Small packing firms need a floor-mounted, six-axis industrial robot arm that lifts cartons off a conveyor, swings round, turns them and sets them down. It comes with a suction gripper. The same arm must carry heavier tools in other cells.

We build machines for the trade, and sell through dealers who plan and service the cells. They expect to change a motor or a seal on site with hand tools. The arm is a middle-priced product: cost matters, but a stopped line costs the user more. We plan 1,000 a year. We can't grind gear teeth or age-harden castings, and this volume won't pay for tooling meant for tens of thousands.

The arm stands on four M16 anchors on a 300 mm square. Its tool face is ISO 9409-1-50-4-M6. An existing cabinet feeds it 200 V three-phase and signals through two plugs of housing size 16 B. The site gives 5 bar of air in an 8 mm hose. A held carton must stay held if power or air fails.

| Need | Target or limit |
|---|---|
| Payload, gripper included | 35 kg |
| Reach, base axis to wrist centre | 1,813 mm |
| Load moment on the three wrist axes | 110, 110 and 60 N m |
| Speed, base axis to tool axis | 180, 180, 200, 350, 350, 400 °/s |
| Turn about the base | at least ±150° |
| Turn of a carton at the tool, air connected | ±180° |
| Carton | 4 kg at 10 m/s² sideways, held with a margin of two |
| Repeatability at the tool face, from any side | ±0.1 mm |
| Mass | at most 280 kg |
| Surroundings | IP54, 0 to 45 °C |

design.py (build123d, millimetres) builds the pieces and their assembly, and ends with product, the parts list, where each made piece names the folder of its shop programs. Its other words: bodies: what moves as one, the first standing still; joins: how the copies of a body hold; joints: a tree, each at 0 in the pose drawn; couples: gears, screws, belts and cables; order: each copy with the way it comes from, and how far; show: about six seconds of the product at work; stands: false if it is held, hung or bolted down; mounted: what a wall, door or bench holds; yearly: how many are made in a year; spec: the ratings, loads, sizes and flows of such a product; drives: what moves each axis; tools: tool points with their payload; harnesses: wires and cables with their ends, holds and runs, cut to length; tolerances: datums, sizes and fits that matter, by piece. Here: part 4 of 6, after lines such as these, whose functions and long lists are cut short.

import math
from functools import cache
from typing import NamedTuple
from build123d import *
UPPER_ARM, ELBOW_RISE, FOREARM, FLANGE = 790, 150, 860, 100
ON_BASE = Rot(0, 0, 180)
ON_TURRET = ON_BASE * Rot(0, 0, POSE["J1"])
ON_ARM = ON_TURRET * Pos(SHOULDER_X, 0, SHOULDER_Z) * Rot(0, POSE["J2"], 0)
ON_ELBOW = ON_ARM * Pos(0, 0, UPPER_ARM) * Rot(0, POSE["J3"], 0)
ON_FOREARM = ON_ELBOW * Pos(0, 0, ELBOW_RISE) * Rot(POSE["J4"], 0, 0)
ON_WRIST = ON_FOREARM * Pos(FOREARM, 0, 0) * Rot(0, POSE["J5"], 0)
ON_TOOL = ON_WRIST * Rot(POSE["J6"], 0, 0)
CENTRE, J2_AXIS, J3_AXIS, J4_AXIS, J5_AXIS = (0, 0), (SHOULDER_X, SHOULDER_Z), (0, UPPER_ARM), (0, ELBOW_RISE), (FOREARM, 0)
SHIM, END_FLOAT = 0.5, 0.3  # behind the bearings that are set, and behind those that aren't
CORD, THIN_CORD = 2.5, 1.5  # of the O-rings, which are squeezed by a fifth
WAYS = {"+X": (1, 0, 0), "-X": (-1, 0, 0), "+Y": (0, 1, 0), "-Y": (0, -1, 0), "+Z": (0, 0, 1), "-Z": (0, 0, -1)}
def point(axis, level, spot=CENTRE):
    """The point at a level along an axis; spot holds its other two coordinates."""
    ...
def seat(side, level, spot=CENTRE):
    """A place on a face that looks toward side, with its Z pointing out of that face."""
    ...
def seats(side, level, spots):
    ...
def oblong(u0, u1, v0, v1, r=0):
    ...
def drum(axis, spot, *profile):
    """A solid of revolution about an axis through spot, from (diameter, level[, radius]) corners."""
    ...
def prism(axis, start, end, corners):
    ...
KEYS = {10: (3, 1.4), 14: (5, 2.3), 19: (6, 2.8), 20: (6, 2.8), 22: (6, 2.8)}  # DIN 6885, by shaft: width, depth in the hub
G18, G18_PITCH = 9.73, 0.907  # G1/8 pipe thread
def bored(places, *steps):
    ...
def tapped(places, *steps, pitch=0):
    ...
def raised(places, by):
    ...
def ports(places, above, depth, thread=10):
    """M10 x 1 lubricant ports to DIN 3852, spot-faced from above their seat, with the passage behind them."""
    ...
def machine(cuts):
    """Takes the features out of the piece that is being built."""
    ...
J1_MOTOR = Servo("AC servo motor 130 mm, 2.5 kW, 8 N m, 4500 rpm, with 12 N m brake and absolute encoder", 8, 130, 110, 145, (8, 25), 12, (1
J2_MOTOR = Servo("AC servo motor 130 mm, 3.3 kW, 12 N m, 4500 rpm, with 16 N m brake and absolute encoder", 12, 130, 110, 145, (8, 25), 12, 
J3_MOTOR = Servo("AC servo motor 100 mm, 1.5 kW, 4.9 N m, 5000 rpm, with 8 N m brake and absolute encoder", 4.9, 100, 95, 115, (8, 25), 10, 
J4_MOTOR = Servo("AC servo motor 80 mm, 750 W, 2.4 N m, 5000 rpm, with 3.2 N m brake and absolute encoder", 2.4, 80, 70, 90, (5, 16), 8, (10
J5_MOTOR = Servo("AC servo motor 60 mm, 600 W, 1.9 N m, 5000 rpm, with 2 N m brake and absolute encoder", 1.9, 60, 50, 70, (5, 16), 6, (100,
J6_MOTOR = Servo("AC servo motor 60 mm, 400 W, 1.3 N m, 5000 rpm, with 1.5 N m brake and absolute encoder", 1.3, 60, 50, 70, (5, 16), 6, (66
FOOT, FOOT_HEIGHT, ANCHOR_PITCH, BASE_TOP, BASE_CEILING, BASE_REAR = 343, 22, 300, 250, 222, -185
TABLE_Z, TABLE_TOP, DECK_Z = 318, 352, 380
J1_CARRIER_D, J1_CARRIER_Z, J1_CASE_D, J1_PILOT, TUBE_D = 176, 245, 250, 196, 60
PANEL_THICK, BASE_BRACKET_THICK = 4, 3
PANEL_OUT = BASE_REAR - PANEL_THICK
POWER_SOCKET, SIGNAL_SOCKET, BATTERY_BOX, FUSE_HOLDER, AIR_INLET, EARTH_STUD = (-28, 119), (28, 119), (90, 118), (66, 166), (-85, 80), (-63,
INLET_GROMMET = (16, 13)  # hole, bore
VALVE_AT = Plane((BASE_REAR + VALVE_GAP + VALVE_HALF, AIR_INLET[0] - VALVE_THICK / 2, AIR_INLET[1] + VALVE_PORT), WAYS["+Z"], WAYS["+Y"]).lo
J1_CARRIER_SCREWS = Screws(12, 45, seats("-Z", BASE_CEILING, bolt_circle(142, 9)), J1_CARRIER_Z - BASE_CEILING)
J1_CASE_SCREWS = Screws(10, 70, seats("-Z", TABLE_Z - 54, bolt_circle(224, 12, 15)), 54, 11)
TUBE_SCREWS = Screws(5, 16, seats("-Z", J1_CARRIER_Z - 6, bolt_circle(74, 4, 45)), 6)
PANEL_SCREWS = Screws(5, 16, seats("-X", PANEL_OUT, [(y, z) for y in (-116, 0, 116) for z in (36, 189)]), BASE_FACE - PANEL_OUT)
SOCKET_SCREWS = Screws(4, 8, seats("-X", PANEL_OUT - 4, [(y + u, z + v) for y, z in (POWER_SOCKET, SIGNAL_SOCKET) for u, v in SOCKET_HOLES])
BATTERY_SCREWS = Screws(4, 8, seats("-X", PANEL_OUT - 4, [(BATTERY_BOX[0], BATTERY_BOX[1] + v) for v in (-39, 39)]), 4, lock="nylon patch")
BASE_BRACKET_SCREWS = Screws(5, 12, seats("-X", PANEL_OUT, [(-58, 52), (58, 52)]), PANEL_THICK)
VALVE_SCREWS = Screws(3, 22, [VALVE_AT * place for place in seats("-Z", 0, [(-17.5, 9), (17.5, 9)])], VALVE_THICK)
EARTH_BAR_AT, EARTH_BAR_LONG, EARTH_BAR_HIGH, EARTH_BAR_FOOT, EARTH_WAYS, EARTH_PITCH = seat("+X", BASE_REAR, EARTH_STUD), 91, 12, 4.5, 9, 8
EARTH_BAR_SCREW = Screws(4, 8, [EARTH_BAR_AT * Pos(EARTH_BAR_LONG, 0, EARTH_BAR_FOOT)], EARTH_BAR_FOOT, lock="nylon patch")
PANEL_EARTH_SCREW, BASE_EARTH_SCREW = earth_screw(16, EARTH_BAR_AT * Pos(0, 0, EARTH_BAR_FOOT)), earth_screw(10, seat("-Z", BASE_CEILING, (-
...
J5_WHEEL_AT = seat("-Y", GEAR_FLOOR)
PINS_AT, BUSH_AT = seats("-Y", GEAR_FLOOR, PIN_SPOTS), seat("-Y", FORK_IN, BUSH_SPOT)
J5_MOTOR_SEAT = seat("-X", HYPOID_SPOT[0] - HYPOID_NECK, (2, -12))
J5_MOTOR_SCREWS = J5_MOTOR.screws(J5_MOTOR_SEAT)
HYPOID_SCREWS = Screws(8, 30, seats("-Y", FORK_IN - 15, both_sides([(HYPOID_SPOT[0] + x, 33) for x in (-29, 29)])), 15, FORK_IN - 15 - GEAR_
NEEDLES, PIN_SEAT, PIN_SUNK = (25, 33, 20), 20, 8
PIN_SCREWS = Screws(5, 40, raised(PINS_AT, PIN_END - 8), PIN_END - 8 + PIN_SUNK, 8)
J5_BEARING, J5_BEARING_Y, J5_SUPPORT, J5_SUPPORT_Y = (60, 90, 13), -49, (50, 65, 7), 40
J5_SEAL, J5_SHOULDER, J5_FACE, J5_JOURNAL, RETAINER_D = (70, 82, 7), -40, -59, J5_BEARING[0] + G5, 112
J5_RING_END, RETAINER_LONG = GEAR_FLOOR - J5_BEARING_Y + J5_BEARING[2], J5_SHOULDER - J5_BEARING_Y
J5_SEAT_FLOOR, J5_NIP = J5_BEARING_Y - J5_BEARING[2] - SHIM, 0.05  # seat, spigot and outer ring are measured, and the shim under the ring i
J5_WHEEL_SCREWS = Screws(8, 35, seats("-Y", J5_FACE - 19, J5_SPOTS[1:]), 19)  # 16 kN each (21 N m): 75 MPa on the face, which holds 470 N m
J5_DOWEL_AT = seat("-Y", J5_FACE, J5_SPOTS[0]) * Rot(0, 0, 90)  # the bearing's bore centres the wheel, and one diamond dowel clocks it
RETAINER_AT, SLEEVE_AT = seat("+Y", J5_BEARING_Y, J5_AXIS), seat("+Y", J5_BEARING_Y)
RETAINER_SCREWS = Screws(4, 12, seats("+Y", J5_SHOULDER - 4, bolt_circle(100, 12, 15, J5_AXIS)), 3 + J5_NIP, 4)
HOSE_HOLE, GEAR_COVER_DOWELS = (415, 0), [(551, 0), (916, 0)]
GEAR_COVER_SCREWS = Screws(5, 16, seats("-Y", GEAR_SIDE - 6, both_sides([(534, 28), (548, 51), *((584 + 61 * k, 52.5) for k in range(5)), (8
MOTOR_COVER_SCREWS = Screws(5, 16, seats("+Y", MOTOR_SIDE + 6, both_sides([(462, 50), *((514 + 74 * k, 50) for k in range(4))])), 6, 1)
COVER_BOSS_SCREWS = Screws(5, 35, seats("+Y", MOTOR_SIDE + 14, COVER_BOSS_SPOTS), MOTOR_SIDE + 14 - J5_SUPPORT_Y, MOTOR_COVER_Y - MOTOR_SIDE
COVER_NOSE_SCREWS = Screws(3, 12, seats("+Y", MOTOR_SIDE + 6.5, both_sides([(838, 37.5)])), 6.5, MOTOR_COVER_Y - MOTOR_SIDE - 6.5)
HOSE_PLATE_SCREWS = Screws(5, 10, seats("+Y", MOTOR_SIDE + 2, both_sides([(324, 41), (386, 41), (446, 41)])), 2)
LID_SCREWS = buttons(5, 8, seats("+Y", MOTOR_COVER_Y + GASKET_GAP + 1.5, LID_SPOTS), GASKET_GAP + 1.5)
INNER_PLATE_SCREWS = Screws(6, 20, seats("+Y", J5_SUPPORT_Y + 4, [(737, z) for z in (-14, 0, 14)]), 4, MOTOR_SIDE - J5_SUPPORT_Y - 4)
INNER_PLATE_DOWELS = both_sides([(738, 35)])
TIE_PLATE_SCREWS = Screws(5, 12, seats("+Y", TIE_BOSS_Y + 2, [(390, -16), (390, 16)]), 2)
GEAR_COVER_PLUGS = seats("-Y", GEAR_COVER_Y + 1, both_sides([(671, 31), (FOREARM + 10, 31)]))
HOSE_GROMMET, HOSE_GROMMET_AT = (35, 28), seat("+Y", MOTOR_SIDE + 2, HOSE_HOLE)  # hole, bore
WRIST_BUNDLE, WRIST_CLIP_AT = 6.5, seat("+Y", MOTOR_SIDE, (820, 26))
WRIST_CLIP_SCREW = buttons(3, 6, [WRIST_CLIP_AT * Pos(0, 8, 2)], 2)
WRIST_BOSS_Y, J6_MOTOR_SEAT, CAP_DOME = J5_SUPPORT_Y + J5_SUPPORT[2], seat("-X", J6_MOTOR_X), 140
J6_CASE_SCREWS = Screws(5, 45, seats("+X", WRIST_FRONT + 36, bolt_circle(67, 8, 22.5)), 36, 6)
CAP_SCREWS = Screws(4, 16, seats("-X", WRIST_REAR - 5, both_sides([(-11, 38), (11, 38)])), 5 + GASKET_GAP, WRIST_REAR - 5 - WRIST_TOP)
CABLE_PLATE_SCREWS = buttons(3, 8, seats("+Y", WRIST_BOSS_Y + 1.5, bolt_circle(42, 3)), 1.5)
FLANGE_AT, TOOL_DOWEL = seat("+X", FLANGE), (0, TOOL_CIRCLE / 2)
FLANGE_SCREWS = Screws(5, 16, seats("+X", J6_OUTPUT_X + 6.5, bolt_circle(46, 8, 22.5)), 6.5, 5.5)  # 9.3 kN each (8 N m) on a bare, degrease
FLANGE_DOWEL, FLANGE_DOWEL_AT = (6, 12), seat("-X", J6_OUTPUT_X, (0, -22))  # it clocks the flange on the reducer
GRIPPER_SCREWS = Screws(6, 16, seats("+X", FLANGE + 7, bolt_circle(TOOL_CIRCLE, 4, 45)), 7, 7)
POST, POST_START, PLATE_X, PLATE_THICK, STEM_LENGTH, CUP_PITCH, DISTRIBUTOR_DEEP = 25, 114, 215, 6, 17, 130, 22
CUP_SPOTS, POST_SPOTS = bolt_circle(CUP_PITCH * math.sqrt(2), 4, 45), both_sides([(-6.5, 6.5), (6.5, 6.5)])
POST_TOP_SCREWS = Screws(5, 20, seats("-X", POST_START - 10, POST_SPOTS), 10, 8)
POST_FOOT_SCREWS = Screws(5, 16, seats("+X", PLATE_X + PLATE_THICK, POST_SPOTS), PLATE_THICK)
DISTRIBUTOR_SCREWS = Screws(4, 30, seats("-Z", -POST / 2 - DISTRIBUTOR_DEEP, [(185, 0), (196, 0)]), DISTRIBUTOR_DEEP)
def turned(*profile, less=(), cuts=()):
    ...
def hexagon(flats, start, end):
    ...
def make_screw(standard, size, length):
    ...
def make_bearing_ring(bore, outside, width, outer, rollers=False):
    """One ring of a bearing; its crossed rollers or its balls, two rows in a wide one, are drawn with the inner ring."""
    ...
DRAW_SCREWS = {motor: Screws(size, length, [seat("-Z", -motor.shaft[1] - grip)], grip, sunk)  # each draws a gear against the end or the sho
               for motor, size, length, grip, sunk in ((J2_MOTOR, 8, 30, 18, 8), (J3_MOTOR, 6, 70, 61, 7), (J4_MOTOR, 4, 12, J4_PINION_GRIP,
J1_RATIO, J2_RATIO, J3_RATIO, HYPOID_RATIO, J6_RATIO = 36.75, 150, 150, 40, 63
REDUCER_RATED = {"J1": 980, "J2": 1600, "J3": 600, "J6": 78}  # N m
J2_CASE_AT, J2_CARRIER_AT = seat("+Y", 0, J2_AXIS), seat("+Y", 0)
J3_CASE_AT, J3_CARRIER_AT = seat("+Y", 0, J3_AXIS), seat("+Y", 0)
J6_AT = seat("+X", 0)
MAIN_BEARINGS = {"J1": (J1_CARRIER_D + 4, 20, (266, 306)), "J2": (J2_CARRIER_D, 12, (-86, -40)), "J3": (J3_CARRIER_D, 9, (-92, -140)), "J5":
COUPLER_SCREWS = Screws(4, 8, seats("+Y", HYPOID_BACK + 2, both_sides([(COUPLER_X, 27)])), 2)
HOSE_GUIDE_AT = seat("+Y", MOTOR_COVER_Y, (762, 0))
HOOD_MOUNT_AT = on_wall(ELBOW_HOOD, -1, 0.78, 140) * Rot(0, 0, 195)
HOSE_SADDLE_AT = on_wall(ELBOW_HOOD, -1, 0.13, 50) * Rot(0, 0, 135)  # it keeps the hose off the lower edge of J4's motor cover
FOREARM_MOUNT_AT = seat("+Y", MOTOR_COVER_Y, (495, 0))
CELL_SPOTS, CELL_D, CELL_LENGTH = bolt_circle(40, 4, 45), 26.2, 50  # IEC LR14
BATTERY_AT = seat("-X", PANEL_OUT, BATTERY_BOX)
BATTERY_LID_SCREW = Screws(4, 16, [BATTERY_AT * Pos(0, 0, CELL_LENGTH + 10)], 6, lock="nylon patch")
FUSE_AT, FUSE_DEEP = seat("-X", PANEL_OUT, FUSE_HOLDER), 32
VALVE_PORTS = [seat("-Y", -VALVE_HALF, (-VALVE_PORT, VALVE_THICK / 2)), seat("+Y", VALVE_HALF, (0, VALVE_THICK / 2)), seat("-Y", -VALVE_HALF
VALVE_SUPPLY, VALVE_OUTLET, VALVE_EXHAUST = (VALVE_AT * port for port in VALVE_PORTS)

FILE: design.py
def make_valve_silencer():
    with BuildPart() as silencer:
        add([drum("Z", CENTRE, (G18, -5), (G18, 0), (11, 0), (11, 5)), hexagon(13, 0, 3.5)])
        add(drum("Z", CENTRE, (6, -5), (6, 3.5)), mode=Mode.SUBTRACT)
    return silencer.part


def make_tool_socket():
    """The harness's plug is drawn out through the hole, plugged on behind, and pushed back with it."""
    with BuildPart() as socket:
        add(drum("Z", CENTRE, (19.8, -10), (19.8, 3), (25, 3), (25, 7), (27, 7), (27, 13, 2)))
        add(prism("Z", 0, 3, [(-25, 0, 6), (0, -19, 14), (25, 0, 6), (0, 19, 14)]) & drum("Z", CENTRE, (41, 0), (41, 3)))
        machine([TOOL_SOCKET_SCREWS.clear().within(TOOL_SOCKET_AT)])
    return socket.part


def make_fitting(tube, thread, length, flats, height):
    with BuildPart() as fitting:
        add(drum("Z", CENTRE, (thread, -length), (thread, 0), (flats - 1, 0), (flats - 1, height - 3), (tube + 2, height - 3), (tube + 2, height - 1.5), (flats - 1, height - 1.5), (flats - 1, height)))
        add(hexagon(flats, 0, 5))
        add(drum("Z", CENTRE, (tube - 2, -length), (tube - 2, height)), mode=Mode.SUBTRACT)
    return fitting.part


OUTLET_HIGH, OUTLET_KNEE, OUTLET_LEG, OUTLET_BEND = 18, 27, 16, 45
OUTLET_MOUTH = Pos(0, 0, OUTLET_KNEE) * Rot(-OUTLET_BEND, 0, 0) * Pos(0, 0, OUTLET_LEG)


def make_air_outlet():
    """Its end swivels, and points the hose down into its loop."""
    knee = OUTLET_MOUTH * Pos(0, 0, -OUTLET_LEG)
    with BuildPart() as outlet:
        add(make_fitting(8, 16, 16, 18, OUTLET_HIGH))
        add([drum("Z", CENTRE, (11, OUTLET_HIGH), (11, OUTLET_KNEE)), knee * Solid.make_sphere(7), knee * drum("Z", CENTRE, (13, 0), (13, OUTLET_LEG - 2), (11, OUTLET_LEG - 2), (11, OUTLET_LEG))])
        add([drum("Z", CENTRE, (6, 0), (6, OUTLET_KNEE)), knee * Solid.make_sphere(3.5), knee * drum("Z", CENTRE, (6, 0), (6, OUTLET_LEG))], mode=Mode.SUBTRACT)
    return outlet.part


CUP_D, CUP_HEIGHT = 52, 50


def make_suction_cup():
    folds = [(d, 12 + 6.2 * k, 1.2) for k, d in enumerate([CUP_D, 36] * 3)]
    return turned((5, -7), (G18, -7), (G18, 0), (20, 0), (20, 3), (40, 4, 2), *folds, (CUP_D, CUP_HEIGHT - 1), (CUP_D, CUP_HEIGHT), (CUP_D - 3, CUP_HEIGHT), *((d - 6, z, r) for d, z, r in folds[::-1]), (36, 7), (5, 7))


DISTRIBUTOR_Z = -(POST + DISTRIBUTOR_DEEP) / 2
INLET_PROUD = 2  # a sunk push-in cartridge leaves the hose room to turn under the forearm when J5 is folded right back
DISTRIBUTOR_INLET = seat("-Z", -POST / 2 - DISTRIBUTOR_DEEP, (172, 0))
DISTRIBUTOR_OUTLETS = [seat("+Y" if y > 0 else "-Y", math.copysign(10, y), (160 if z > 0 else 144, DISTRIBUTOR_Z)) for y, z in CUP_SPOTS]


def make_distributor():
    with BuildPart() as distributor:
        add(prism("Z", -POST / 2, -POST / 2 - DISTRIBUTOR_DEEP, oblong(138, 202, -10, 10, 1)))
        add(DISTRIBUTOR_INLET * drum("Z", CENTRE, (14, 0), (14, INLET_PROUD)))
        add([place * drum("Z", CENTRE, (11, 0), (11, 4)) for place in DISTRIBUTOR_OUTLETS])
        machine([DISTRIBUTOR_SCREWS.clear(), bored(raised([DISTRIBUTOR_INLET], INLET_PROUD), (6, INLET_PROUD + 14)), bored([seat("-X", 141, (0, DISTRIBUTOR_Z))], (5, 31)), bored(raised(DISTRIBUTOR_OUTLETS, 4), (4, 14))])
    return distributor.part


# ---------------------------------------------------------------- parts list: each piece with the body that carries it and the place of each copy
YELLOW, BLACK = "#ecd116 paint", "#1c1c1f paint"
LINKS = {"base": ON_BASE, "turret": ON_TURRET, "upper arm": ON_ARM, "elbow": ON_ELBOW, "forearm": ON_FOREARM, "wrist": ON_WRIST, "tool": ON_TOOL}
SHAFTS = {  # what turns inside a link: the link, and a place on the shaft's axis
    "J1 centre gear": ("turret", CENTRE_GEAR_AT), "J1 rotor": ("turret", J1_MOTOR_SEAT), "J2 rotor": ("turret", J2_MOTOR_SEAT), "J3 rotor": ("elbow", J3_MOTOR_SEAT),
    "J4 second shaft": ("elbow", J4_SECOND_AT), "J4 first shaft": ("elbow", J4_FIRST_AT), "J4 rotor": ("elbow", J4_PINION_AT),
    "J5 front idler": ("forearm", IDLERS_AT[0]), "J5 rear idler": ("forearm", IDLERS_AT[1]), "J5 cross shaft": ("forearm", J5_PINION_AT), "J5 rotor": ("forearm", J5_MOTOR_SEAT),
    "J6 rotor": ("wrist", J6_AT)}
PIECES, PLACES, SCREWS, BODIES = {}, {}, {}, {body: [] for body in (*LINKS, *SHAFTS)}


def enter(name, body, places, **facts):
    frame = LINKS[SHAFTS[body][0] if body in SHAFTS else body]
    PIECES[name] = facts
    for place in [places] if isinstance(places, Location) else places:
        PLACES.setdefault(name, []).append(frame * place)
        BODIES[body].append(f"{name}-{len(PLACES[name])}")


def made(name, body, material, finish, places=Location()):
    enter(name, body, places, folder=name.lower().replace(" ", "_"), material=material, finish=finish)


def bought(name, body, what, material, finish, grams, places=Location(), threads=()):
    enter(name, body, places, bought=what, material=material, finish=finish, grams=grams, **({"threads": list(threads)} if threads else {}))


def screwed(name, body, screws):
    SCREWS[name] = screws
    enter(name, body, screws.places, bought=f"{screws.standard} M{screws.size}x{screws.length} {screws.lock}", finish="blackened steel")  # class 12.9; button heads 10.9


def stud(d, pitch, length):
    return [{"male": True, "d": d, "pitch": pitch, "from": [0, 0, 0], "to": [0, 0, -length]}]


def threads_for(*screws, within=Location()):
    return [thread for s in screws for thread in s.thread().within(within).threads()]


IRON, SHEET, STRONG_SHEET, GEAR_STEEL, BAR = "ductile iron", "steel DC01", "structural steel S355", "case-hardening steel 16MnCr5", "aluminium 6061-T6"
ALLOY = "aluminium A356"
made("Base", "base", "cast iron", BLACK)
made("Connector panel", "base", SHEET, BLACK)
made("Panel gasket", "base", "foam", "black rubber")
made("Base cable bracket", "base", STRONG_SHEET, "zinc steel")
made("Cable tube", "base", "steel C45", "blackened steel", TUBE_AT)
for link, stop_at in (("base", J1_STOPS[0]), ("turret", J1_STOPS[1]), ("elbow", J3_STOP)):
    made("Stop pin", link, "alloy steel 42CrMo4", "blackened steel", stop_at)
made("Centre gear", "J1 centre gear", GEAR_STEEL, "ground steel", CENTRE_GEAR_AT)
made("J1 pinion", "J1 rotor", GEAR_STEEL, "ground steel", J1_PINION_AT)
made("Turret", "turret", IRON, YELLOW)
made("Turret hood", "turret", "ABS", "#ecd116 plastic")
made("Hood plate", "turret", SHEET, YELLOW)
made("Cable box", "turret", SHEET, YELLOW)
made("Turret cable bracket", "turret", STRONG_SHEET, YELLOW)
made("J1 zero plate", "turret", SHEET, YELLOW)
made("Upper arm", "upper arm", ALLOY, YELLOW)
made("J2 pressure ring", "upper arm", STRONG_SHEET, YELLOW)
made("Arm cable cover", "upper arm", SHEET, YELLOW)
made("Arm cable clamp", "upper arm", STRONG_SHEET, YELLOW, Pos(0, 0, ARM_CLAMP_Z[0]))
made("Top cable clamp", "upper arm", STRONG_SHEET, YELLOW, Pos(0, 0, ARM_CLAMP_Z[1]))
made("Elbow housing", "elbow", ALLOY, YELLOW)
made("J3 pressure ring", "elbow", STRONG_SHEET, "blackened steel")
made("J4 thrust ring", "elbow", STRONG_SHEET, "blackened steel")
made("Elbow hood", "elbow", "ABS", "#ecd116 plastic")
made("Elbow cable plate", "elbow", STRONG_SHEET, YELLOW)
made("Elbow tie plate", "elbow", STRONG_SHEET, "zinc steel")
made("J4 gear case", "elbow", ALLOY, YELLOW)
made("J4 motor cover", "elbow", STRONG_SHEET, YELLOW)
made("J4 pinion", "J4 rotor", GEAR_STEEL, "ground steel", J4_PINION_AT)

bought("J4 pinion washer", "J4 rotor", "hardened shaft end washer {} x {} x {}".format(*END_WASHER), "steel", "blackened steel", 3, J4_PINION_AT * Pos(0, 0, J4_TEETH.end))
made("J4 first shaft", "J4 first shaft", GEAR_STEEL, "ground steel", J4_FIRST_AT)
made("J4 second shaft", "J4 second shaft", GEAR_STEEL, "ground steel", J4_SECOND_AT)
for wheel, shaft_body, stage in (("J4 wheel", "J4 first shaft", J4_FIRST), ("J4 second wheel", "J4 second shaft", J4_SECOND)):
    wheel_at, key_width = SHAFTS[shaft_body][1] * Pos(0, 0, stage.wheel_start), KEYS[stage.wheel_seat][0]
    made(wheel, shaft_body, GEAR_STEEL, "ground steel", wheel_at)
    bought(f"{wheel} key", shaft_body, f"parallel key DIN 6885 A {key_width} x {key_width} x {stage.key_length}", "steel C45", "bright steel", round(0.006 * key_width ** 2 * stage.key_length), wheel_at)
made("J4 spindle", "forearm", GEAR_STEEL, "ground steel", SPINDLE_AT)
made("J4 spindle cap", "forearm", GEAR_STEEL, "ground steel", SPINDLE_CAP_AT)
made("J4 collar", "forearm", GEAR_STEEL, "ground steel", COLLAR_AT)
made("Forearm", "forearm", ALLOY, YELLOW)
made("J5 gear cover", "forearm", ALLOY, YELLOW)
made("Forearm cover", "forearm", ALLOY, YELLOW)
made("Forearm cover gasket", "forearm", "rubber", "black rubber")
made("Hose plate", "forearm", SHEET, YELLOW)
made("Wrist lid", "forearm", SHEET, YELLOW)
made("Wrist lid gasket", "forearm", "rubber", "black rubber")
made("Wrist inner plate", "forearm", BAR, YELLOW)
made("Forearm tie plate", "forearm", STRONG_SHEET, "zinc steel")
made("J5 pinion", "J5 cross shaft", GEAR_STEEL, "ground steel", J5_PINION_AT)
made("J5 idler", "J5 front idler", GEAR_STEEL, "ground steel", IDLERS_AT[0])
made("J5 idler", "J5 rear idler", GEAR_STEEL, "ground steel", IDLERS_AT[1])
made("J5 wheel", "wrist", GEAR_STEEL, "ground steel", J5_WHEEL_AT)
made("J5 idler pin", "forearm", GEAR_STEEL, "ground steel", PINS_AT)
made("J5 eccentric bush", "forearm", "steel C45", "ground steel", BUSH_AT)
made("J5 bearing retainer", "forearm", "steel C45", YELLOW, RETAINER_AT)
made("J5 seal sleeve", "wrist", GEAR_STEEL, "ground steel", SLEEVE_AT)
made("Wrist housing", "wrist", ALLOY, YELLOW)
made("Wrist cap", "wrist", ALLOY, YELLOW)
made("Wrist cap gasket", "wrist", "rubber", "black rubber")
made("Wrist cable plate", "wrist", SHEET, "zinc steel")
made("Tool flange", "tool", "alloy steel 42CrMo4", "blackened steel", FLANGE_AT)
made("Gripper adapter", "tool", BAR, "aluminium", FLANGE_AT)
made("Gripper post", "tool", BAR, "aluminium")
made("Cup plate", "tool", BAR, "aluminium")
made("Cup stem", "tool", BAR, "aluminium", seats("+X", PLATE_X + PLATE_THICK, CUP_SPOTS))

MOTORS = {  # link, motor, seat, the rotor's angle
    "J1": ("turret", J1_MOTOR, J1_MOTOR_SEAT * Rot(0, 0, -90), Rot(0, 0, 90) * J1_TURN),
    "J2": ("turret", J2_MOTOR, J2_MOTOR_SEAT * Rot(0, 0, 90), Location()),
    "J3": ("elbow", J3_MOTOR, J3_MOTOR_SEAT, Location()),
    "J4": ("elbow", J4_MOTOR, J4_MOTOR_SEAT * Rot(0, 0, 180), Rot(0, 0, 180 - J4_MOTOR_PHASE)),
    "J5": ("forearm", J5_MOTOR, J5_MOTOR_SEAT * Rot(0, 0, -90), Location()),
    "J6": ("wrist", J6_MOTOR, J6_MOTOR_SEAT, Location())}
for joint, (link, servo, motor_seat, rotor_turn) in MOTORS.items():
    bought(f"{joint} motor stator", link, servo.name, "steel", BLACK, round(0.6 * servo.grams), motor_seat)
    bought(f"{joint} motor brake", link, servo.name, "steel", "blackened steel", round(0.15 * servo.grams), motor_seat)
    bought(f"{joint} motor encoder", link, servo.name, "PBT-GF30", "#c8201e plastic", round(0.03 * servo.grams), motor_seat)
    bought(f"{joint} motor board", link, servo.name, "FR4", "#1d6b3a plastic", servo.square // 5, motor_seat)
    draw_screw = DRAW_SCREWS.get(servo)
    bought(f"{joint} motor rotor", f"{joint} rotor", servo.name, "steel", "bright steel", round(0.22 * servo.grams), motor_seat * rotor_turn, threads_for(draw_screw) if draw_screw else ())
    if draw_screw:
        screwed(f"{joint} input screw", f"{joint} rotor", draw_screw._replace(places=[motor_seat * draw_screw.places[0]]))
    enter(f"{joint} motor O-ring", link, motor_seat * Pos(0, 0, -1.6 * THIN_CORD), bought=f"ORING {servo.pilot - 2.5}x{THIN_CORD}")
    screwed(f"{joint} motor screw", link, servo.screws(motor_seat))

J1_REDUCER = f"hollow cycloidal reducer, 250 mm, {J1_RATIO}:1, {REDUCER_RATED['J1']} N m, main bearings of 20 mm balls at 45 degrees for 4000 N m"
J2_REDUCER = f"cycloidal reducer, 256 mm, {J2_RATIO}:1, {REDUCER_RATED['J2']} N m, main bearings for 4000 N m"
J3_REDUCER = f"cycloidal reducer, 164 mm, {J3_RATIO}:1, {REDUCER_RATED['J3']} N m, main bearings for 2000 N m"
J5_REDUCER = f"hypoid gearbox, {HYPOID_RATIO}:1, 70 N m, lapped and shimmed pair, ring on taper rollers, pinion on its own angular contact pair"
J6_REDUCER = f"cycloidal reducer, 78 mm, {J6_RATIO}:1, {REDUCER_RATED['J6']} N m, main bearings for 280 N m"
bought("J1 reducer case", "turret", J1_REDUCER, "steel", BLACK, 9600, threads=ports([J1_GREASE_DRAIN], 4, 0)[0].threads())
bought("J1 reducer carrier", "base", J1_REDUCER, "steel", "ground steel", 8200, threads=threads_for(J1_CARRIER_SCREWS, TUBE_SCREWS))
bought("J1 reducer input", "J1 centre gear", J1_REDUCER, "steel", "bright steel", 1000, threads=threads_for(CENTRE_GEAR_SCREWS))
bought("J2 reducer case", "turret", J2_REDUCER, "steel", BLACK, 6500, J2_CASE_AT)
bought("J2 reducer carrier", "upper arm", J2_REDUCER, "steel", "ground steel", 14500, J2_CARRIER_AT, threads_for(J2_OUTPUT_SCREWS, within=J2_CARRIER_AT))
bought("J2 reducer input", "J2 rotor", J2_REDUCER, "steel", "bright steel", 310, MOTORS["J2"][2])
bought("J3 reducer case", "upper arm", J3_REDUCER, "steel", BLACK, 2500, J3_CASE_AT)
bought("J3 reducer carrier", "elbow", J3_REDUCER, "steel", "ground steel", 5300, J3_CARRIER_AT, threads_for(J3_OUTPUT_SCREWS, within=J3_CARRIER_AT))
bought("J3 reducer input", "J3 rotor", J3_REDUCER, "steel", "bright steel", 380, J3_MOTOR_SEAT)
bought("J5 hypoid case", "forearm", J5_REDUCER, "aluminium", "aluminium", 1150, threads=threads_for(HYPOID_SCREWS, J5_MOTOR_SCREWS, COUPLER_SCREWS))
bought("J5 hypoid ring", "J5 cross shaft", J5_REDUCER, "steel", "ground steel", 650, J5_PINION_AT)
bought("J5 hypoid pinion", "J5 rotor", J5_REDUCER, "steel", "ground steel", 130, MOTORS["J5"][2])
bought("J5 hypoid pinion bearing", "forearm", J5_REDUCER, "bearing steel", "bright steel", 18, [J5_MOTOR_SEAT * Pos(0, 0, level) for level in MAIN_BEARINGS["J5"][2]])
bought("J6 reducer case", "wrist", J6_REDUCER, "steel", BLACK, 850, J6_AT)
bought("J6 reducer output", "tool", J6_REDUCER, "steel", "blackened steel", 560, J6_AT, threads_for(FLANGE_SCREWS, within=J6_AT))
bought("J6 reducer input", "J6 rotor", J6_REDUCER, "steel", "bright steel", 130, J6_MOTOR_SEAT)
for joint, link, label, case_at, row_grams in (("J1", "turret", J1_REDUCER, Location(), 900), ("J2", "turret", J2_REDUCER, J2_CASE_AT, 320), ("J3", "upper arm", J3_REDUCER, J3_CASE_AT, 120), ("J6", "wrist", J6_REDUCER, J6_AT, 12)):
    bought(f"{joint} reducer main bearing", link, label, "bearing steel", "bright steel", row_grams, [case_at * Pos(0, 0, level) for level in MAIN_BEARINGS[joint][2]])

BEARINGS = {  # kind, sizes, link, place, the copy that it is pressed into, the shaft's body, the copy that it is pressed onto
    "Centre gear bearing": ("thin section ball bearing 61814 C3", (70, 90, 10), "turret", seat("-Z", J1_BEARING_Z + 10), None, "J1 centre gear", "Centre gear-1"),
    "J4 rear bearing": ("angular contact ball bearing 71916 AC", J4_BEARING, "elbow", seat("+X", J4_BEARING_X[0], J4_AXIS), "Elbow housing-1", "forearm", None),
    "J4 front bearing": ("angular contact ball bearing 71916 AC", J4_BEARING, "elbow", seat("+X", J4_BEARING_X[1], J4_AXIS), "J4 gear case-1", "forearm", "J4 spindle-1"),
    **{f"{shaft} {end} bearing": (f"deep groove ball bearing {number}", sizes, "elbow", SHAFTS[shaft][1] * Pos(0, 0, -sizes[2] if end == "rear" else GEAR_ROOM), None, shaft, f"{shaft}-1")
       for shaft, numbers, pair in (("J4 first shaft", (6001, 6001), J4_FIRST.bearings), ("J4 second shaft", (6202, 4202), J4_SECOND.bearings))
       for end, number, sizes in zip(("rear", "front"), numbers, pair)},
    "J5 main bearing": ("crossed roller bearing RB6013, preloaded", J5_BEARING, "forearm", seat("-Y", J5_BEARING_Y, J5_AXIS), None, "wrist", None),
    "J5 support bearing": ("thin section ball bearing 61810-2RS", J5_SUPPORT, "forearm", seat("+Y", J5_SUPPORT_Y, J5_AXIS), None, "wrist", "Wrist housing-1")}
for bearing, (kind, (bore, outside, width), link, bearing_at, _, shaft_body, _) in BEARINGS.items():
    label, ring_grams = f"{kind}, {bore} x {outside} x {width}", round((outside**2 - bore**2) * width * 0.0021)
    bought(f"{bearing} outer ring", link, label, "bearing steel", "ground steel", ring_grams, bearing_at)
    bought(f"{bearing} inner ring", shaft_body, label, "bearing steel", "ground steel", ring_grams, LINKS.get(shaft_body, LINKS[link]).inverse() * LINKS[link] * bearing_at)
bought("J4 bearing shim", "forearm", f"bearing shim 80 x 88, chosen from 0.3 to 0.7, nominal {SHIM}", "steel", "bright steel", 4, seat("-X", J4_BEARING_X[0]))
bought("J5 bearing shim", "wrist", f"bearing shim 60 x 68, chosen from 0.3 to 0.7, nominal {SHIM}", "steel", "bright steel", 3, J5_WHEEL_AT * Pos(0, 0, J5_RING_END))
bought("J5 outer ring shim", "forearm", f"bearing shim 82 x 90, chosen from 0.3 to 0.7, nominal {SHIM}", "steel", "bright steel", 4, seat("+Y", J5_SEAT_FLOOR, J5_AXIS))
bought("J3 friction shim", "elbow", f"friction shim, steel foil coated with diamond in nickel, {J3_WEB_BORE} x {J3_CARRIER_D - 1} x {FRICTION_SHIM}", "steel", "nickel", 11)
bought("Idler needle bearing", "forearm", "needle roller and cage bearing K {} x {} x {}, needles graded to the races".format(*NEEDLES), "bearing steel", "bright steel", 33, raised(IDLERS_AT, (GEAR_SPACE - NEEDLES[2]) / 2))
bought("Idler thrust washer", "forearm", "hardened thrust washer AS 2542, 25 x 42 x 1", "bearing steel", "bright steel", 7, IDLERS_AT + raised(IDLERS_AT, GEAR_SPACE - 1))

SEALS = {  # sizes, link, place of the air side, the copy round it
    "J1 tube seal": ((60, 80, 8), "turret", seat("-Z", J1_SEAL_Z + 8), "Turret-1"),
    "J4 rear seal": (J4_SEALS[0], "elbow", seat("+X", REAR_SEAL_X, J4_AXIS), "Elbow housing-1"),
    "J4 front seal": (J4_SEALS[1], "elbow", seat("-X", COLLAR_X + J4_SEALS[1][2], J4_AXIS), "J4 gear case-1"),  # it stops on the bearing's outer ring
    "J5 seal": (J5_SEAL, "forearm", seat("-Y", J5_SHOULDER - 1, J5_AXIS), "J5 bearing retainer-1")}
for seal, (seal_sizes, link, seal_at, _) in SEALS.items():
    bought(seal, link, "rotary shaft seal {} x {} x {}, type A, nbr".format(*seal_sizes), "rubber NBR", "black rubber", seal_sizes[1] // 3, seal_at)
# Liquid gasket closes the flat joints round their screws: J4 gear case, J5 gear cover, J5 bearing retainer, hypoid gearbox, wrist inner plate and J6 reducer. Plugs and G1/8 threads take thread sealant.
O_RINGS = {  # bore, cord, link, place
    "Cable tube O-ring": (TUBE_D - 2.5, THIN_CORD, "base", TUBE_AT * Pos(0, 0, TUBE_RING_Z)),
    "J1 case O-ring": (J1_PILOT - 4.5, CORD, "turret", seat("+Z", TABLE_Z + 4)),
    "J2 case O-ring": (J2_PILOT - 4.5, CORD, "turret", seat("+Y", DRUM_Y + 4, J2_AXIS)),
    "J2 carrier O-ring": (J2_CARRIER_D - 4.5, CORD, "upper arm", seat("+Y", J2_FACE + 8)),
    "J2 port O-ring": (J2_PORT_RING, CORD, "upper arm", seat("+Y", J2_FACE - 0.4 * CORD)),
    "J3 case O-ring": (J3_PILOT - 4.5, CORD, "upper arm", seat("+Y", ARM_IN - 4, J3_AXIS)),
    "J3 carrier O-ring": (J3_CARRIER_D - 2.5, THIN_CORD, "elbow", seat("+Y", J3_FACE - 5 + 1.6 * THIN_CORD)),
    "J4 spindle O-ring": (77, THIN_CORD, "forearm", seat("+X", SPINDLE_REAR + 0.6))}
for o_ring, (bore, cord, link, ring_at) in O_RINGS.items():
    enter(o_ring, link, ring_at, bought=f"ORING {bore}x{cord}")
for grommet, link, (hole, bore), panel, grommet_at in (("Hose grommet", "forearm", HOSE_GROMMET, 2, HOSE_GROMMET_AT), ("Inlet grommet", "base", INLET_GROMMET, PANEL_THICK, seat("-X", PANEL_OUT, AIR_INLET))):
    bought(grommet, link, f"rubber grommet for a {hole} mm hole, {hole} x {bore}, {panel} mm panel", "rubber", "black rubber", 4, grommet_at)
bought("Forearm cable seal", "forearm", "split slide-in cable grommet with gel core, 20 x 38, for a 14 mm wall and a 13 mm bundle, IP65", "rubber", "black rubber", 14)

for plug, link, plugs_at in (("Turret grease plug", "turret", [J1_GREASE_IN, J1_GREASE_VENT, J1_GREASE_DRAIN, J2_GREASE_OUT]), ("Arm grease plug", "upper arm", ARM_PLUGS), ("Elbow plug", "elbow", [ELBOW_PLUG, J3_GREASE_IN, *CASE_PLUGS]), ("J5 oil plug", "forearm", GEAR_COVER_PLUGS)):
    bought(plug, link, "screw plug DIN908 M10x1, steel, hexagon socket 5", "mild steel S235", "blackened steel", 7, plugs_at, stud(10, 1, 8))
bought("Base plug", "base", "taper screw plug DIN906 M10x1, steel, hexagon socket 5, with thread sealant", "mild steel S235", "blackened steel", 4, seats("+Z", BASE_TOP, BASE_PLUG_SPOTS), stud(10, 1, 8))
bought("Oil sight glass", "elbow", "oil level sight glass M16x1.5, hexagon 19, with seal", "aluminium", "aluminium", 8, SIGHT_GLASS_AT, stud(16, 1.5, 8))
bought("J3 stop buffer", "elbow", "urethane buffer sleeve 21.5 x 32 x 40, 90 Shore A", "polyurethane rubber", "black rubber", 20, J3_STOP)
bought("J2 stop buffer", "upper arm", "stop buffer 44 x 40, urethane on a 36 mm steel core, M20", "steel", "black rubber", 380, J2_STOPS[0], stud(20, 2.5, 30))
for nut, link, nuts_at in (("Base bracket weld nut", "base", BASE_BRACKET_SCREWS.nuts(BASE_BRACKET_THICK)), ("Hood plate weld nut", "turret", HOOD_TAB_SCREWS.nuts() + CABLE_BOX_SCREWS.nuts())):
    bought(nut, link, "hexagon weld nut DIN 929 M5", "mild steel S235", "zinc steel", 2, nuts_at, tapped([Pos(0, 0, 4)], (5, 4)).threads())
bought("Eye bolt", "turret", "lifting eye bolt DIN 580 M8", "steel", "zinc steel", 55, EYE_BOLT_AT, stud(8, 1.25, 13))
bought("Elbow eye bolt", "elbow", "lifting eye bolt DIN 580 M8", "steel", "zinc steel", 55, CASE_EYE_AT, stud(8, 1.25, 13))
enter("J1 pinion set screw", "J1 rotor", J1_PINION_AT * J1_SET_SCREW_AT, bought="ISO4026 M5x6 thread lock")
enter("Earth nut", "base", seat("-X", PANEL_OUT, EARTH_STUD), bought="ISO4032 M6")
for dowel, link, dowel_at, dowel_sizes in (("J2 output dowel", "upper arm", J2_DOWEL_AT, OUTPUT_DOWEL), ("J3 output dowel", "elbow", J3_DOWEL_AT, OUTPUT_DOWEL),
                                           ("J5 wheel dowel", "wrist", J5_DOWEL_AT, OUTPUT_DOWEL), ("Flange dowel", "tool", FLANGE_DOWEL_AT, FLANGE_DOWEL)):
    bought(dowel, link, "diamond dowel pin {} p6 x {}, hardened and ground".format(*dowel_sizes), "steel", "bright steel", round(0.0055 * dowel_sizes[0] ** 2 * dowel_sizes[1]), dowel_at * Pos(0, 0, -dowel_sizes[1] / 2))
enter("Inner plate dowel", "forearm", seats("+Y", J5_SUPPORT_Y - 14.5, INNER_PLATE_DOWELS), bought="ISO2338 {}x{}".format(*OUTPUT_DOWEL))
enter("Gear case dowel", "elbow", seats("+X", CASE_X - 9, CASE_DOWELS), bought="ISO2338 {}x{}".format(*CASE_DOWEL))
enter("Gear cover dowel", "forearm", seats("-Y", GEAR_SIDE + 11, GEAR_COVER_DOWELS), bought="ISO2338 6x20")
enter("Tool dowel", "tool", seat("+X", FLANGE - 8, TOOL_DOWEL), bought="ISO2338 6x16")

BATTERY_CASE, FUSE = "panel battery case for four C cells, 6 V, with lid", "panel fuse holder M12x1 with nut, and 5 x 20 fuse F 0.5 A"
EJECTOR = "compact vacuum ejector, G1/8, 5 bar, draws 40 l/min, 24 V DC, M12: supply valve open at rest, blow-off valve, non-return valve, and vacuum switch on the line side"
bought("Power socket", "base", "heavy-duty panel connector 16 B, 40 poles and a leading earth contact, 16 A, 500 V", "aluminium", "grey paint", 210, seat("-X", PANEL_OUT, POWER_SOCKET))
bought("Signal socket", "base", "heavy-duty panel connector 16 B, 72 poles, 10 A, 250 V", "aluminium", "grey paint", 210, seat("-X", PANEL_OUT, SIGNAL_SOCKET))
bought("Earth bar", "base", f"brass earth bar, {EARTH_WAYS} screw terminals for 0.5 to 6 mm2", "brass", "brass", 62, EARTH_BAR_AT)
bought("Battery box", "base", BATTERY_CASE, "ABS", "black plastic", 110, BATTERY_AT, threads_for(BATTERY_LID_SCREW, within=BATTERY_AT))
bought("Battery lid", "base", BATTERY_CASE, "ABS", "black plastic", 25, BATTERY_AT)
bought("Encoder backup cell", "base", "alkaline C cell LR14, 1.5 V", "steel", "nickel", 66, [BATTERY_AT * Pos(*spot, 4) for spot in CELL_SPOTS])
bought("Fuse holder", "base", FUSE, "PA6", "black plastic", 7, FUSE_AT, stud(12, 1, 11))
bought("Fuse holder nut", "base", FUSE, "PA6", "black plastic", 1, seat("+X", BASE_REAR, FUSE_HOLDER), tapped([Pos(0, 0, 5)], (12, 5), pitch=1).threads())
bought("Vacuum ejector", "base", EJECTOR, "aluminium", "aluminium", 85, VALVE_AT, tapped(VALVE_PORTS, (G18, 8), pitch=G18_PITCH).threads())
bought("Ejector valve head", "base", EJECTOR, "PA6", "black plastic", 70, VALVE_AT)
bought("Air inlet", "base", "push-in pneumatic fitting G1/8, 8 mm tube, straight, 10 bar", "brass", "nickel", 17, VALVE_SUPPLY * Rot(0, 0, 30), stud(G18, G18_PITCH, 6))
bought("Valve elbow", "base", "push-in elbow G1/8, 8 mm tube, swivelling, 10 bar", "brass", "nickel", 16, VALVE_OUTLET * Rot(0, 0, -90), stud(G18, G18_PITCH, 6))
bought("Valve silencer", "base", "flat sintered bronze silencer G1/8", "brass", "brass", 4, VALVE_EXHAUST * Rot(0, 0, 30), stud(G18, G18_PITCH, 5))
bought("Air outlet", "elbow", f"push-in bulkhead union M16x1 with a swivelling {OUTLET_BEND} degree end, 8 mm tube, 10 bar", "brass", "nickel", 52, AIR_OUTLET_AT, stud(16, 1, 16))
bought("Tool signal socket", "elbow", "flanged feed-through socket, M12 on both sides, 8 poles, 24 V, IP67, with cap", "brass", "nickel", 40, TOOL_SOCKET_AT)
bought("Cup fitting", "tool", "push-in pneumatic fitting G1/8, long thread, 6 mm tube", "brass", "nickel", 16, seats("-X", PLATE_X, CUP_SPOTS), stud(G18, G18_PITCH, 13))
bought("Suction cup", "tool", f"bellows suction cup {CUP_D} mm, 3.5 folds, polyurethane, G1/8 male, 66 N at 0.6 bar", "TPU", "#c8e61e plastic", 32,
       seats("+X", PLATE_X + PLATE_THICK + STEM_LENGTH, CUP_SPOTS), stud(G18, G18_PITCH, 7))
bought("Vacuum distributor", "tool", "vacuum distributor, 8 mm inlet, four plain 6 mm outlets", "aluminium", "aluminium", 80)

for link, groups in {
    "base": {"J1 carrier": J1_CARRIER_SCREWS, "Cable tube": TUBE_SCREWS, "Panel": PANEL_SCREWS, "Socket": SOCKET_SCREWS, "Battery box": BATTERY_SCREWS, "Battery lid": BATTERY_LID_SCREW,
             "Base bracket": BASE_BRACKET_SCREWS, "Valve": VALVE_SCREWS, "Panel earth": PANEL_EARTH_SCREW, "Earth bar": EARTH_BAR_SCREW, "Base earth": BASE_EARTH_SCREW},
    "J1 centre gear": {"Centre gear": CENTRE_GEAR_SCREWS},
    "turret": {"J1 case": J1_CASE_SCREWS, "J2 case": J2_CASE_SCREWS, "Turret bracket": DECK_BRACKET_SCREWS, "Zero plate": ZERO_PLATE_SCREWS, "Hood plate": HOOD_PLATE_SCREWS, "Cable box": CABLE_BOX_SCREWS,
               "Turret hood": HOOD_SCREWS._replace(places=HOOD_SCREWS.places + HOOD_TAB_SCREWS.places)},
    "upper arm": {"J2 output": J2_OUTPUT_SCREWS, "J3 case": J3_CASE_SCREWS, "Arm cover": ARM_COVER_SCREWS, "Arm clamp": ARM_CLAMP_SCREWS, "Arm earth": ARM_EARTH_SCREW},
    "elbow": {"J3 output": J3_OUTPUT_SCREWS, "Gear case": CASE_SCREWS, "Elbow plate": ELBOW_PLATE_SCREWS, "Elbow hood": ELBOW_HOOD_SCREWS, "Motor cover": MOTOR_BOX_SCREWS,
              "Cover ear": MOTOR_BOX_EAR_SCREW, "Elbow tie": ELBOW_TIE_SCREW, "Thrust ring": THRUST_RING_SCREWS, "Tool socket": TOOL_SOCKET_SCREWS},
    "forearm": {"Spindle": SPINDLE_SCREWS, "Hypoid": HYPOID_SCREWS, "Coupler": COUPLER_SCREWS, "Gear cover": GEAR_COVER_SCREWS, "Forearm cover": MOTOR_COVER_SCREWS, "Cover boss": COVER_BOSS_SCREWS,
                "Hose plate": HOSE_PLATE_SCREWS, "Wrist lid": LID_SCREWS, "Inner plate": INNER_PLATE_SCREWS, "Tie plate": TIE_PLATE_SCREWS, "Cover nose": COVER_NOSE_SCREWS,
                "Idler pin": PIN_SCREWS, "Retainer": RETAINER_SCREWS, "Wrist clip": WRIST_CLIP_SCREW},
    "wrist": {"J5 wheel": J5_WHEEL_SCREWS, "J6 case": J6_CASE_SCREWS, "Wrist cap": CAP_SCREWS, "Cable plate": CABLE_PLATE_SCREWS},
    "tool": {"Flange": FLANGE_SCREWS, "Gripper": GRIPPER_SCREWS, "Post top": POST_TOP_SCREWS, "Post foot": POST_FOOT_SCREWS, "Distributor": DISTRIBUTOR_SCREWS},
}.items():
    for group, group_screws in groups.items():
        screwed(f"{group} screw", link, group_screws)
for tie_mount, link, mount_at in (("Hose tie mount", "elbow", HOOD_MOUNT_AT), ("Forearm tie mount", "forearm", FOREARM_MOUNT_AT)):
    bought(tie_mount, link, "self-adhesive cable tie mount 19 x 19", "PA6", "white plastic", 1, mount_at)
bought("Hose saddle", "elbow", "self-adhesive cable saddle 19 x 19, 13 mm eye", "PA6", "white plastic", 1, HOSE_SADDLE_AT)
bought("Hose guide", "forearm", "strap-on cable guide, 15 mm eye", "PA6", "white plastic", 2, HOSE_GUIDE_AT)
bought("Hose guide tie", "forearm", "cable tie 4.8 x 370", "PA6", "white plastic", 2, HOSE_GUIDE_AT)
bought("Wrist cable clip", "forearm", "nylon P-clip for a 6.5 mm bundle, M3", "PA6", "black plastic", 1, WRIST_CLIP_AT)
bought("Wrist coupler", "forearm", "feed-through connector block, Micro-Fit, 6 poles for power and 10 for the encoder, its three screen poles bridged", "PA6", "black plastic", 18)


def placed(name, shape):
    return [place * shape for place in PLACES[name]]


def screws_of(name):
    screws = SCREWS[f"{name} screw"]
    return placed(f"{name} screw", make_screw(screws.standard, screws.size, screws.length))


def ring_of(bearing, which):
    return placed(f"{bearing} {which} ring", make_bearing_ring(*BEARINGS[bearing][1], which == "outer", "roller" in BEARINGS[bearing][0]))


# ---------------------------------------------------------------- order of assembly
def spot(link, *xyz):
    return [round(v, 3) for v in (LINKS[link] * Pos(*xyz)).position]


def way(link, *xyz):
    return [round(v, 6) for v in ((LINKS[link] * Pos(*xyz)).position - LINKS[link].position).normalized()]


def axis_of(place):
    return [round(v, 6) for v in place.z_axis.direction]


def copies(*names):
    return [copy for name in names for copy in ([f"{name}-{k + 1}" for k in range(len(PLACES[name]))] if name in PLACES else [name])]


def first(*names):
    return {"put": copies(*names)}


def put(link, side, travel, *names):
    return {"put": copies(*names), "from": way(link, *WAYS[side]), "travel": travel}


def driven(*names):
    """Screws, plugs and pins go in along their own axes; those that point the same way share a step."""
    steps = {}
    for name in names:
        for copy, place in zip(copies(name), PLACES[name]):
            step = {"put": [], "from": axis_of(place), "travel": SCREWS[name].length + SCREWS[name].sunk + 5 if name in SCREWS else 25}
            steps.setdefault((name, *step["from"]), step)["put"].append(copy)
    return list(steps.values())


def rings(*bearings):
    return [f"{bearing} {which} ring" for bearing in bearings for which in ("outer", "inner")]


def stretched(name):
    return {"put": copies(name), "in_place": "opened"}


def sealed_motor(joint):
    return [first(*(f"{joint} motor {part}" for part in ("stator", "brake", "encoder", "board", "rotor"))), stretched(f"{joint} motor O-ring")]


INPUT_GEARS = {"J2": "J2 reducer input", "J3": "J3 reducer input", "J6": "J6 reducer input"}  # they come loose with their gearing, and go in and out with the motor


def geared_motor(joint):
    return [*sealed_motor(joint), {"put": copies(INPUT_GEARS[joint]), "from": [-v for v in axis_of(PLACES[f"{joint} motor stator"][0])], "travel": 50}, *driven(f"{joint} input screw")]


def into_mesh(shaft, spot, mate):
    return {"put": [shaft], "from": way("elbow", *(point("X", 0, spot) - point("X", 0, mate))), "travel": 40}


def geared_shaft(shaft, wheel):
    """Wheel and bearings go on under the bench press, with the shaft's other end on the anvil."""
    return {"group": shaft, "steps": [first(shaft), {"put": copies(f"{wheel} key"), "from": list(PLACES[wheel][0].x_axis.direction), "travel": 10}, put("elbow", "-X", 45, wheel),
                                      put("elbow", "-X", 25, *rings(f"{shaft} rear bearing")), put("elbow", "+X", 25, *rings(f"{shaft} front bearing"))]}


def reducer(joint):
    return [name for name in PIECES if name.startswith(f"{joint} reducer") and name not in INPUT_GEARS.values()]


# Housings are warmed to take their bearings, and grease and oil go in through the plugs at the end; neither is a step here
ORDER = [
    first("Base"), *driven("Base plug"),
    *({"group": f"{joint} motor", "steps": geared_motor(joint)} for joint in INPUT_GEARS),
    {"group": "cable tube", "steps": [first("Cable tube"), stretched("Cable tube O-ring")]},
    {"group": "J1 gearing", "steps": [
        first(*reducer("J1")), stretched("J1 case O-ring"), put("base", "-Z", 150, "@cable tube"), *driven("Cable tube screw"),
        put("base", "+Z", 60, "Centre gear"), *driven("Centre gear screw"), put("base", "+Z", 40, *rings("Centre gear bearing"))]},
    {"group": "waist", "steps": [
        first("Turret"), put("base", "-Z", 60, "Stop pin-2"), put("base", "-Z", 70, "J1 tube seal"), put("base", "-Z", 80, "@J1 gearing"), put("base", "-Z", 90, "J1 zero plate"),
        *driven("J1 case screw", "Zero plate screw", "Turret grease plug", "Eye bolt")]},
    put("base", "+Z", 60, "Stop pin-1"), put("base", "+Z", 80, "@waist"), *driven("J1 carrier screw"),
    {"group": "J1 drive", "steps": [*sealed_motor("J1"), put("turret", "-Z", 50, "J1 pinion"), *driven("J1 pinion set screw")]},
    put("turret", "+Z", 40, "Turret cable bracket"), *driven("Turret bracket screw"),
    {"group": "hood plate", "steps": [first("Hood plate"), *driven("Hood plate weld nut"), put("turret", "-Y", 20, "Cable box"), *driven("Cable box screw")]},
    put("turret", "+Y", 200, "@hood plate"), *driven("Hood plate screw"),
    {"put": ["@J1 drive"], "path": [[0, 0, 56], [200 * v for v in way("turret", 0, 1, 0)]]}, *driven("J1 motor screw"),
    {"group": "J2 gearing", "steps": [first(*reducer("J2")), stretched("J2 case O-ring"), stretched("J2 carrier O-ring")]},
    put("turret", "-Y", 90, "@J2 gearing"), *driven("J2 case screw"), put("turret", "+Y", 220, "@J2 motor"), *driven("J2 motor screw"),
    {"group": "J3 gearing", "steps": [first(*reducer("J3")), stretched("J3 case O-ring"), stretched("J3 carrier O-ring")]},
    {"group": "upper arm", "steps": [
        first("Upper arm"), *driven("J2 output dowel", "Arm grease plug"), put("upper arm", "+Y", 40, "J2 stop buffer"), put("upper arm", "+Y", 40, "J2 port O-ring"), put("upper arm", "+Y", 70, "@J3 gearing"), *driven("J3 case screw")]},
    put("turret", "-Y", 80, "@upper arm"), put("turret", "-Y", 80, "J2 pressure ring"), *driven("J2 output screw"),
    geared_shaft("J4 first shaft", "J4 wheel"), geared_shaft("J4 second shaft", "J4 second wheel"),
    # Each wheel runs between the wheel and the front bearing of the shaft before it, so the three are meshed on the bench and lowered together.
    {"group": "J4 train", "steps": [first("J4 spindle"), into_mesh("@J4 second shaft", J4_SECOND_SPOT, J4_AXIS), into_mesh("@J4 first shaft", J4_FIRST_SPOT, J4_SECOND_SPOT)]},
    {"group": "J4 drive", "steps": [*sealed_motor("J4"), put("elbow", "+X", 25, "J4 pinion"), put("elbow", "+X", 10, "J4 pinion washer"), *driven("J4 input screw")]},
    {"group": "elbow", "steps": [
        first("Elbow housing"), *driven("Gear case dowel", "J3 output dowel"), put("elbow", "-Y", 60, "Stop pin-3"), put("elbow", "-Y", 50, "J3 stop buffer"),
        put("elbow", "+Z", 180, "Elbow tie plate"), *driven("Elbow tie screw"),
        put("elbow", "+X", 110, "J4 rear seal"), put("elbow", "+X", 100, *rings("J4 rear bearing")),
        put("elbow", "+X", 90, "J4 thrust ring"), *driven("Thrust ring screw"),
        put("elbow", "+X", 110, "@J4 train"),
        put("elbow", "+X", 100, "J4 gear case"), *driven("Gear case screw"), put("elbow", "+X", 40, *rings("J4 front bearing")), put("elbow", "+X", 25, "J4 collar"), put("elbow", "+X", 25, "J4 front seal"),
        put("elbow", "-X", 100, "@J4 drive"), *driven("J4 motor screw", "Elbow plug", "Oil sight glass", "Elbow eye bolt"), put("elbow", "-Y", 40, "J3 friction shim")]},
    put("elbow", "+Y", 100, "@elbow"), put("elbow", "+Y", 240, "J3 pressure ring"), *driven("J3 output screw"), put("elbow", "+Y", 320, "@J3 motor"), *driven("J3 motor screw"),
    {"group": "J5 motor", "steps": sealed_motor("J5")},
    {"group": "J5 drive", "steps": [first("J5 hypoid case", "J5 hypoid ring", "J5 hypoid pinion", "J5 hypoid pinion bearing"), put("forearm", "-X", 45, "@J5 motor"), *driven("J5 motor screw"),
                                    put("forearm", "+Y", 20, "Wrist coupler"), *driven("Coupler screw")]},
    {"group": "flange", "steps": [first("Tool flange"), *driven("Flange dowel")]},
    {"group": "wrist", "steps": [
        first("Wrist housing"), *driven("J5 wheel dowel"), put("wrist", "-Y", 40, "J5 seal sleeve"), put("wrist", "+Y", 20, *rings("J5 support bearing")),
        put("wrist", "+X", 30, *reducer("J6")), *driven("J6 case screw"), put("wrist", "-X", 165, "@J6 motor"), *driven("J6 motor screw"),
        put("wrist", "-X", 20, "Wrist cap gasket"), put("wrist", "-X", 20, "Wrist cap"), *driven("Wrist cap screw"), put("wrist", "+X", 20, "@flange"), *driven("Flange screw", "Tool dowel"),
        put("wrist", "+Y", 20, "Wrist cable plate"), *driven("Cable plate screw")]},
    {"group": "retainer", "steps": [first("J5 bearing retainer"), put("forearm", "-Y", 20, "J5 seal")]},
    {"group": "gear cover", "steps": [first("J5 gear cover"), *driven("J5 oil plug")]},
    {"group": "forearm", "steps": [
        first("Forearm"), *driven("Gear cover dowel", "Inner plate dowel"), put("forearm", "+Y", 80, "Forearm tie plate"), *driven("Tie plate screw"),
        put("forearm", "+Y", 130, "J5 outer ring shim"), put("forearm", "+Y", 130, *rings("J5 main bearing")),
        put("forearm", "+Y", 120, "@retainer"), *driven("Retainer screw"), put("forearm", "+Y", 130, "@wrist"),
        put("forearm", "-Y", 40, "J5 bearing shim"), put("forearm", "-Y", 50, "J5 wheel"), *driven("J5 wheel screw"), put("forearm", "+Y", 30, "Wrist inner plate"), *driven("Inner plate screw"),
        put("forearm", "-Y", 50, "J5 idler pin"), put("forearm", "-Y", 50, *copies("Idler thrust washer")[:2]), put("forearm", "-Y", 50, "Idler needle bearing"),
        put("forearm", "-Y", 50, "J5 idler-1"), put("forearm", "-Y", 50, "J5 idler-2"), *driven("Idler pin screw"),
        put("forearm", "+Y", 130, "J5 eccentric bush"), put("forearm", "+Y", 150, "@J5 drive"), put("forearm", "-Y", 40, "J5 pinion"), *driven("Hypoid screw"),
        put("forearm", "-Y", 20, *copies("Idler thrust washer")[2:]), put("forearm", "-Y", 30, "@gear cover"), *driven("Gear cover screw")]},
    put("forearm", "-X", 40, "J4 bearing shim"), put("forearm", "-X", 40, "J4 spindle O-ring"), put("forearm", "-X", 40, "J4 spindle cap"), put("forearm", "+X", 30, "@forearm"), *driven("Spindle screw"),
    {"group": "ejector", "steps": [first("Vacuum ejector", "Ejector valve head"), *driven("Valve silencer", "Air inlet", "Valve elbow")]},
    {"group": "base bracket", "steps": [first("Base cable bracket"), *driven("Base bracket weld nut"), put("base", "-Y", 40, "@ejector"), *driven("Valve screw")]},
    {"group": "connector panel", "steps": [
        first("Connector panel"), put("base", "-X", 10, "Inlet grommet"), put("base", "+X", 20, "Panel gasket"), put("base", "+X", 20, "@base bracket"),
        put("base", "-X", 20, "Power socket", "Signal socket", "Battery box"), put("base", "-X", 40, "Fuse holder"),
        put("base", "+X", 40, "Fuse holder nut"), put("base", "+X", 40, "Earth bar"), *driven("Base bracket screw", "Socket screw", "Battery box screw", "Earth bar screw", "Panel earth screw", "Earth nut")]},
    put("upper arm", "-Y", 40, "Arm cable clamp", "Top cable clamp"), *driven("Arm clamp screw"), put("elbow", "+X", 40, "Elbow cable plate"), *driven("Elbow plate screw"),
    # The arm's harness is laid here. Panel, tool socket and air outlet are plugged to it while they are held off their seats.
    *driven("Base earth screw", "Arm earth screw"), put("base", "-X", 220, "@connector panel"), *driven("Panel screw"), put("forearm", "+Y", 50, "Forearm cable seal"),
    *driven("Tool signal socket", "Tool socket screw", "Air outlet"),
    put("upper arm", "-Y", 40, "Arm cable cover"), *driven("Arm cover screw"),
    put("base", "-X", 60, "Encoder backup cell"), put("base", "-X", 20, "Battery lid"), *driven("Battery lid screw"),
    {"group": "gripper", "steps": [
        first("Gripper post"), put("tool", "-X", 20, "Gripper adapter"), *driven("Post top screw")]},
    put("tool", "+X", 20, "@gripper"), *driven("Gripper screw"), put("tool", "-Z", 20, "Vacuum distributor"), *driven("Distributor screw"),
    {"group": "cup plate", "steps": [first("Cup plate"), put("tool", "+X", 20, "Cup stem"), *driven("Cup fitting", "Suction cup")]},
    put("tool", "+X", 30, "@cup plate"), *driven("Post foot screw"),
    {"group": "hose plate", "steps": [first("Hose plate"), put("forearm", "+Y", 10, "Hose grommet")]},
    put("forearm", "+Y", 20, "@hose plate"), *driven("Hose plate screw"),
    put("forearm", "+Y", 20, "Wrist cable clip"), *driven("Wrist clip screw"),
    put("forearm", "+Y", 30, "Forearm cover gasket"), put("forearm", "+Y", 30, "Forearm cover"), *driven("Forearm cover screw", "Cover boss screw", "Cover nose screw"),
    put("forearm", "+Y", 20, "Wrist lid gasket"), put("forearm", "+Y", 20, "Wrist lid"), *driven("Wrist lid screw", "Hose guide", "Forearm tie mount"), {"put": copies("Hose guide tie"), "in_place": "tied"},
    put("elbow", "+Y", 230, "Elbow hood"), *driven("Elbow hood screw", "Hose tie mount", "Hose saddle"), put("elbow", "+Z", 170, "J4 motor cover"), *driven("Motor cover screw", "Cover ear screw"),
    put("turret", "+Y", 260, "Turret hood"), *driven("Turret hood screw"),
]
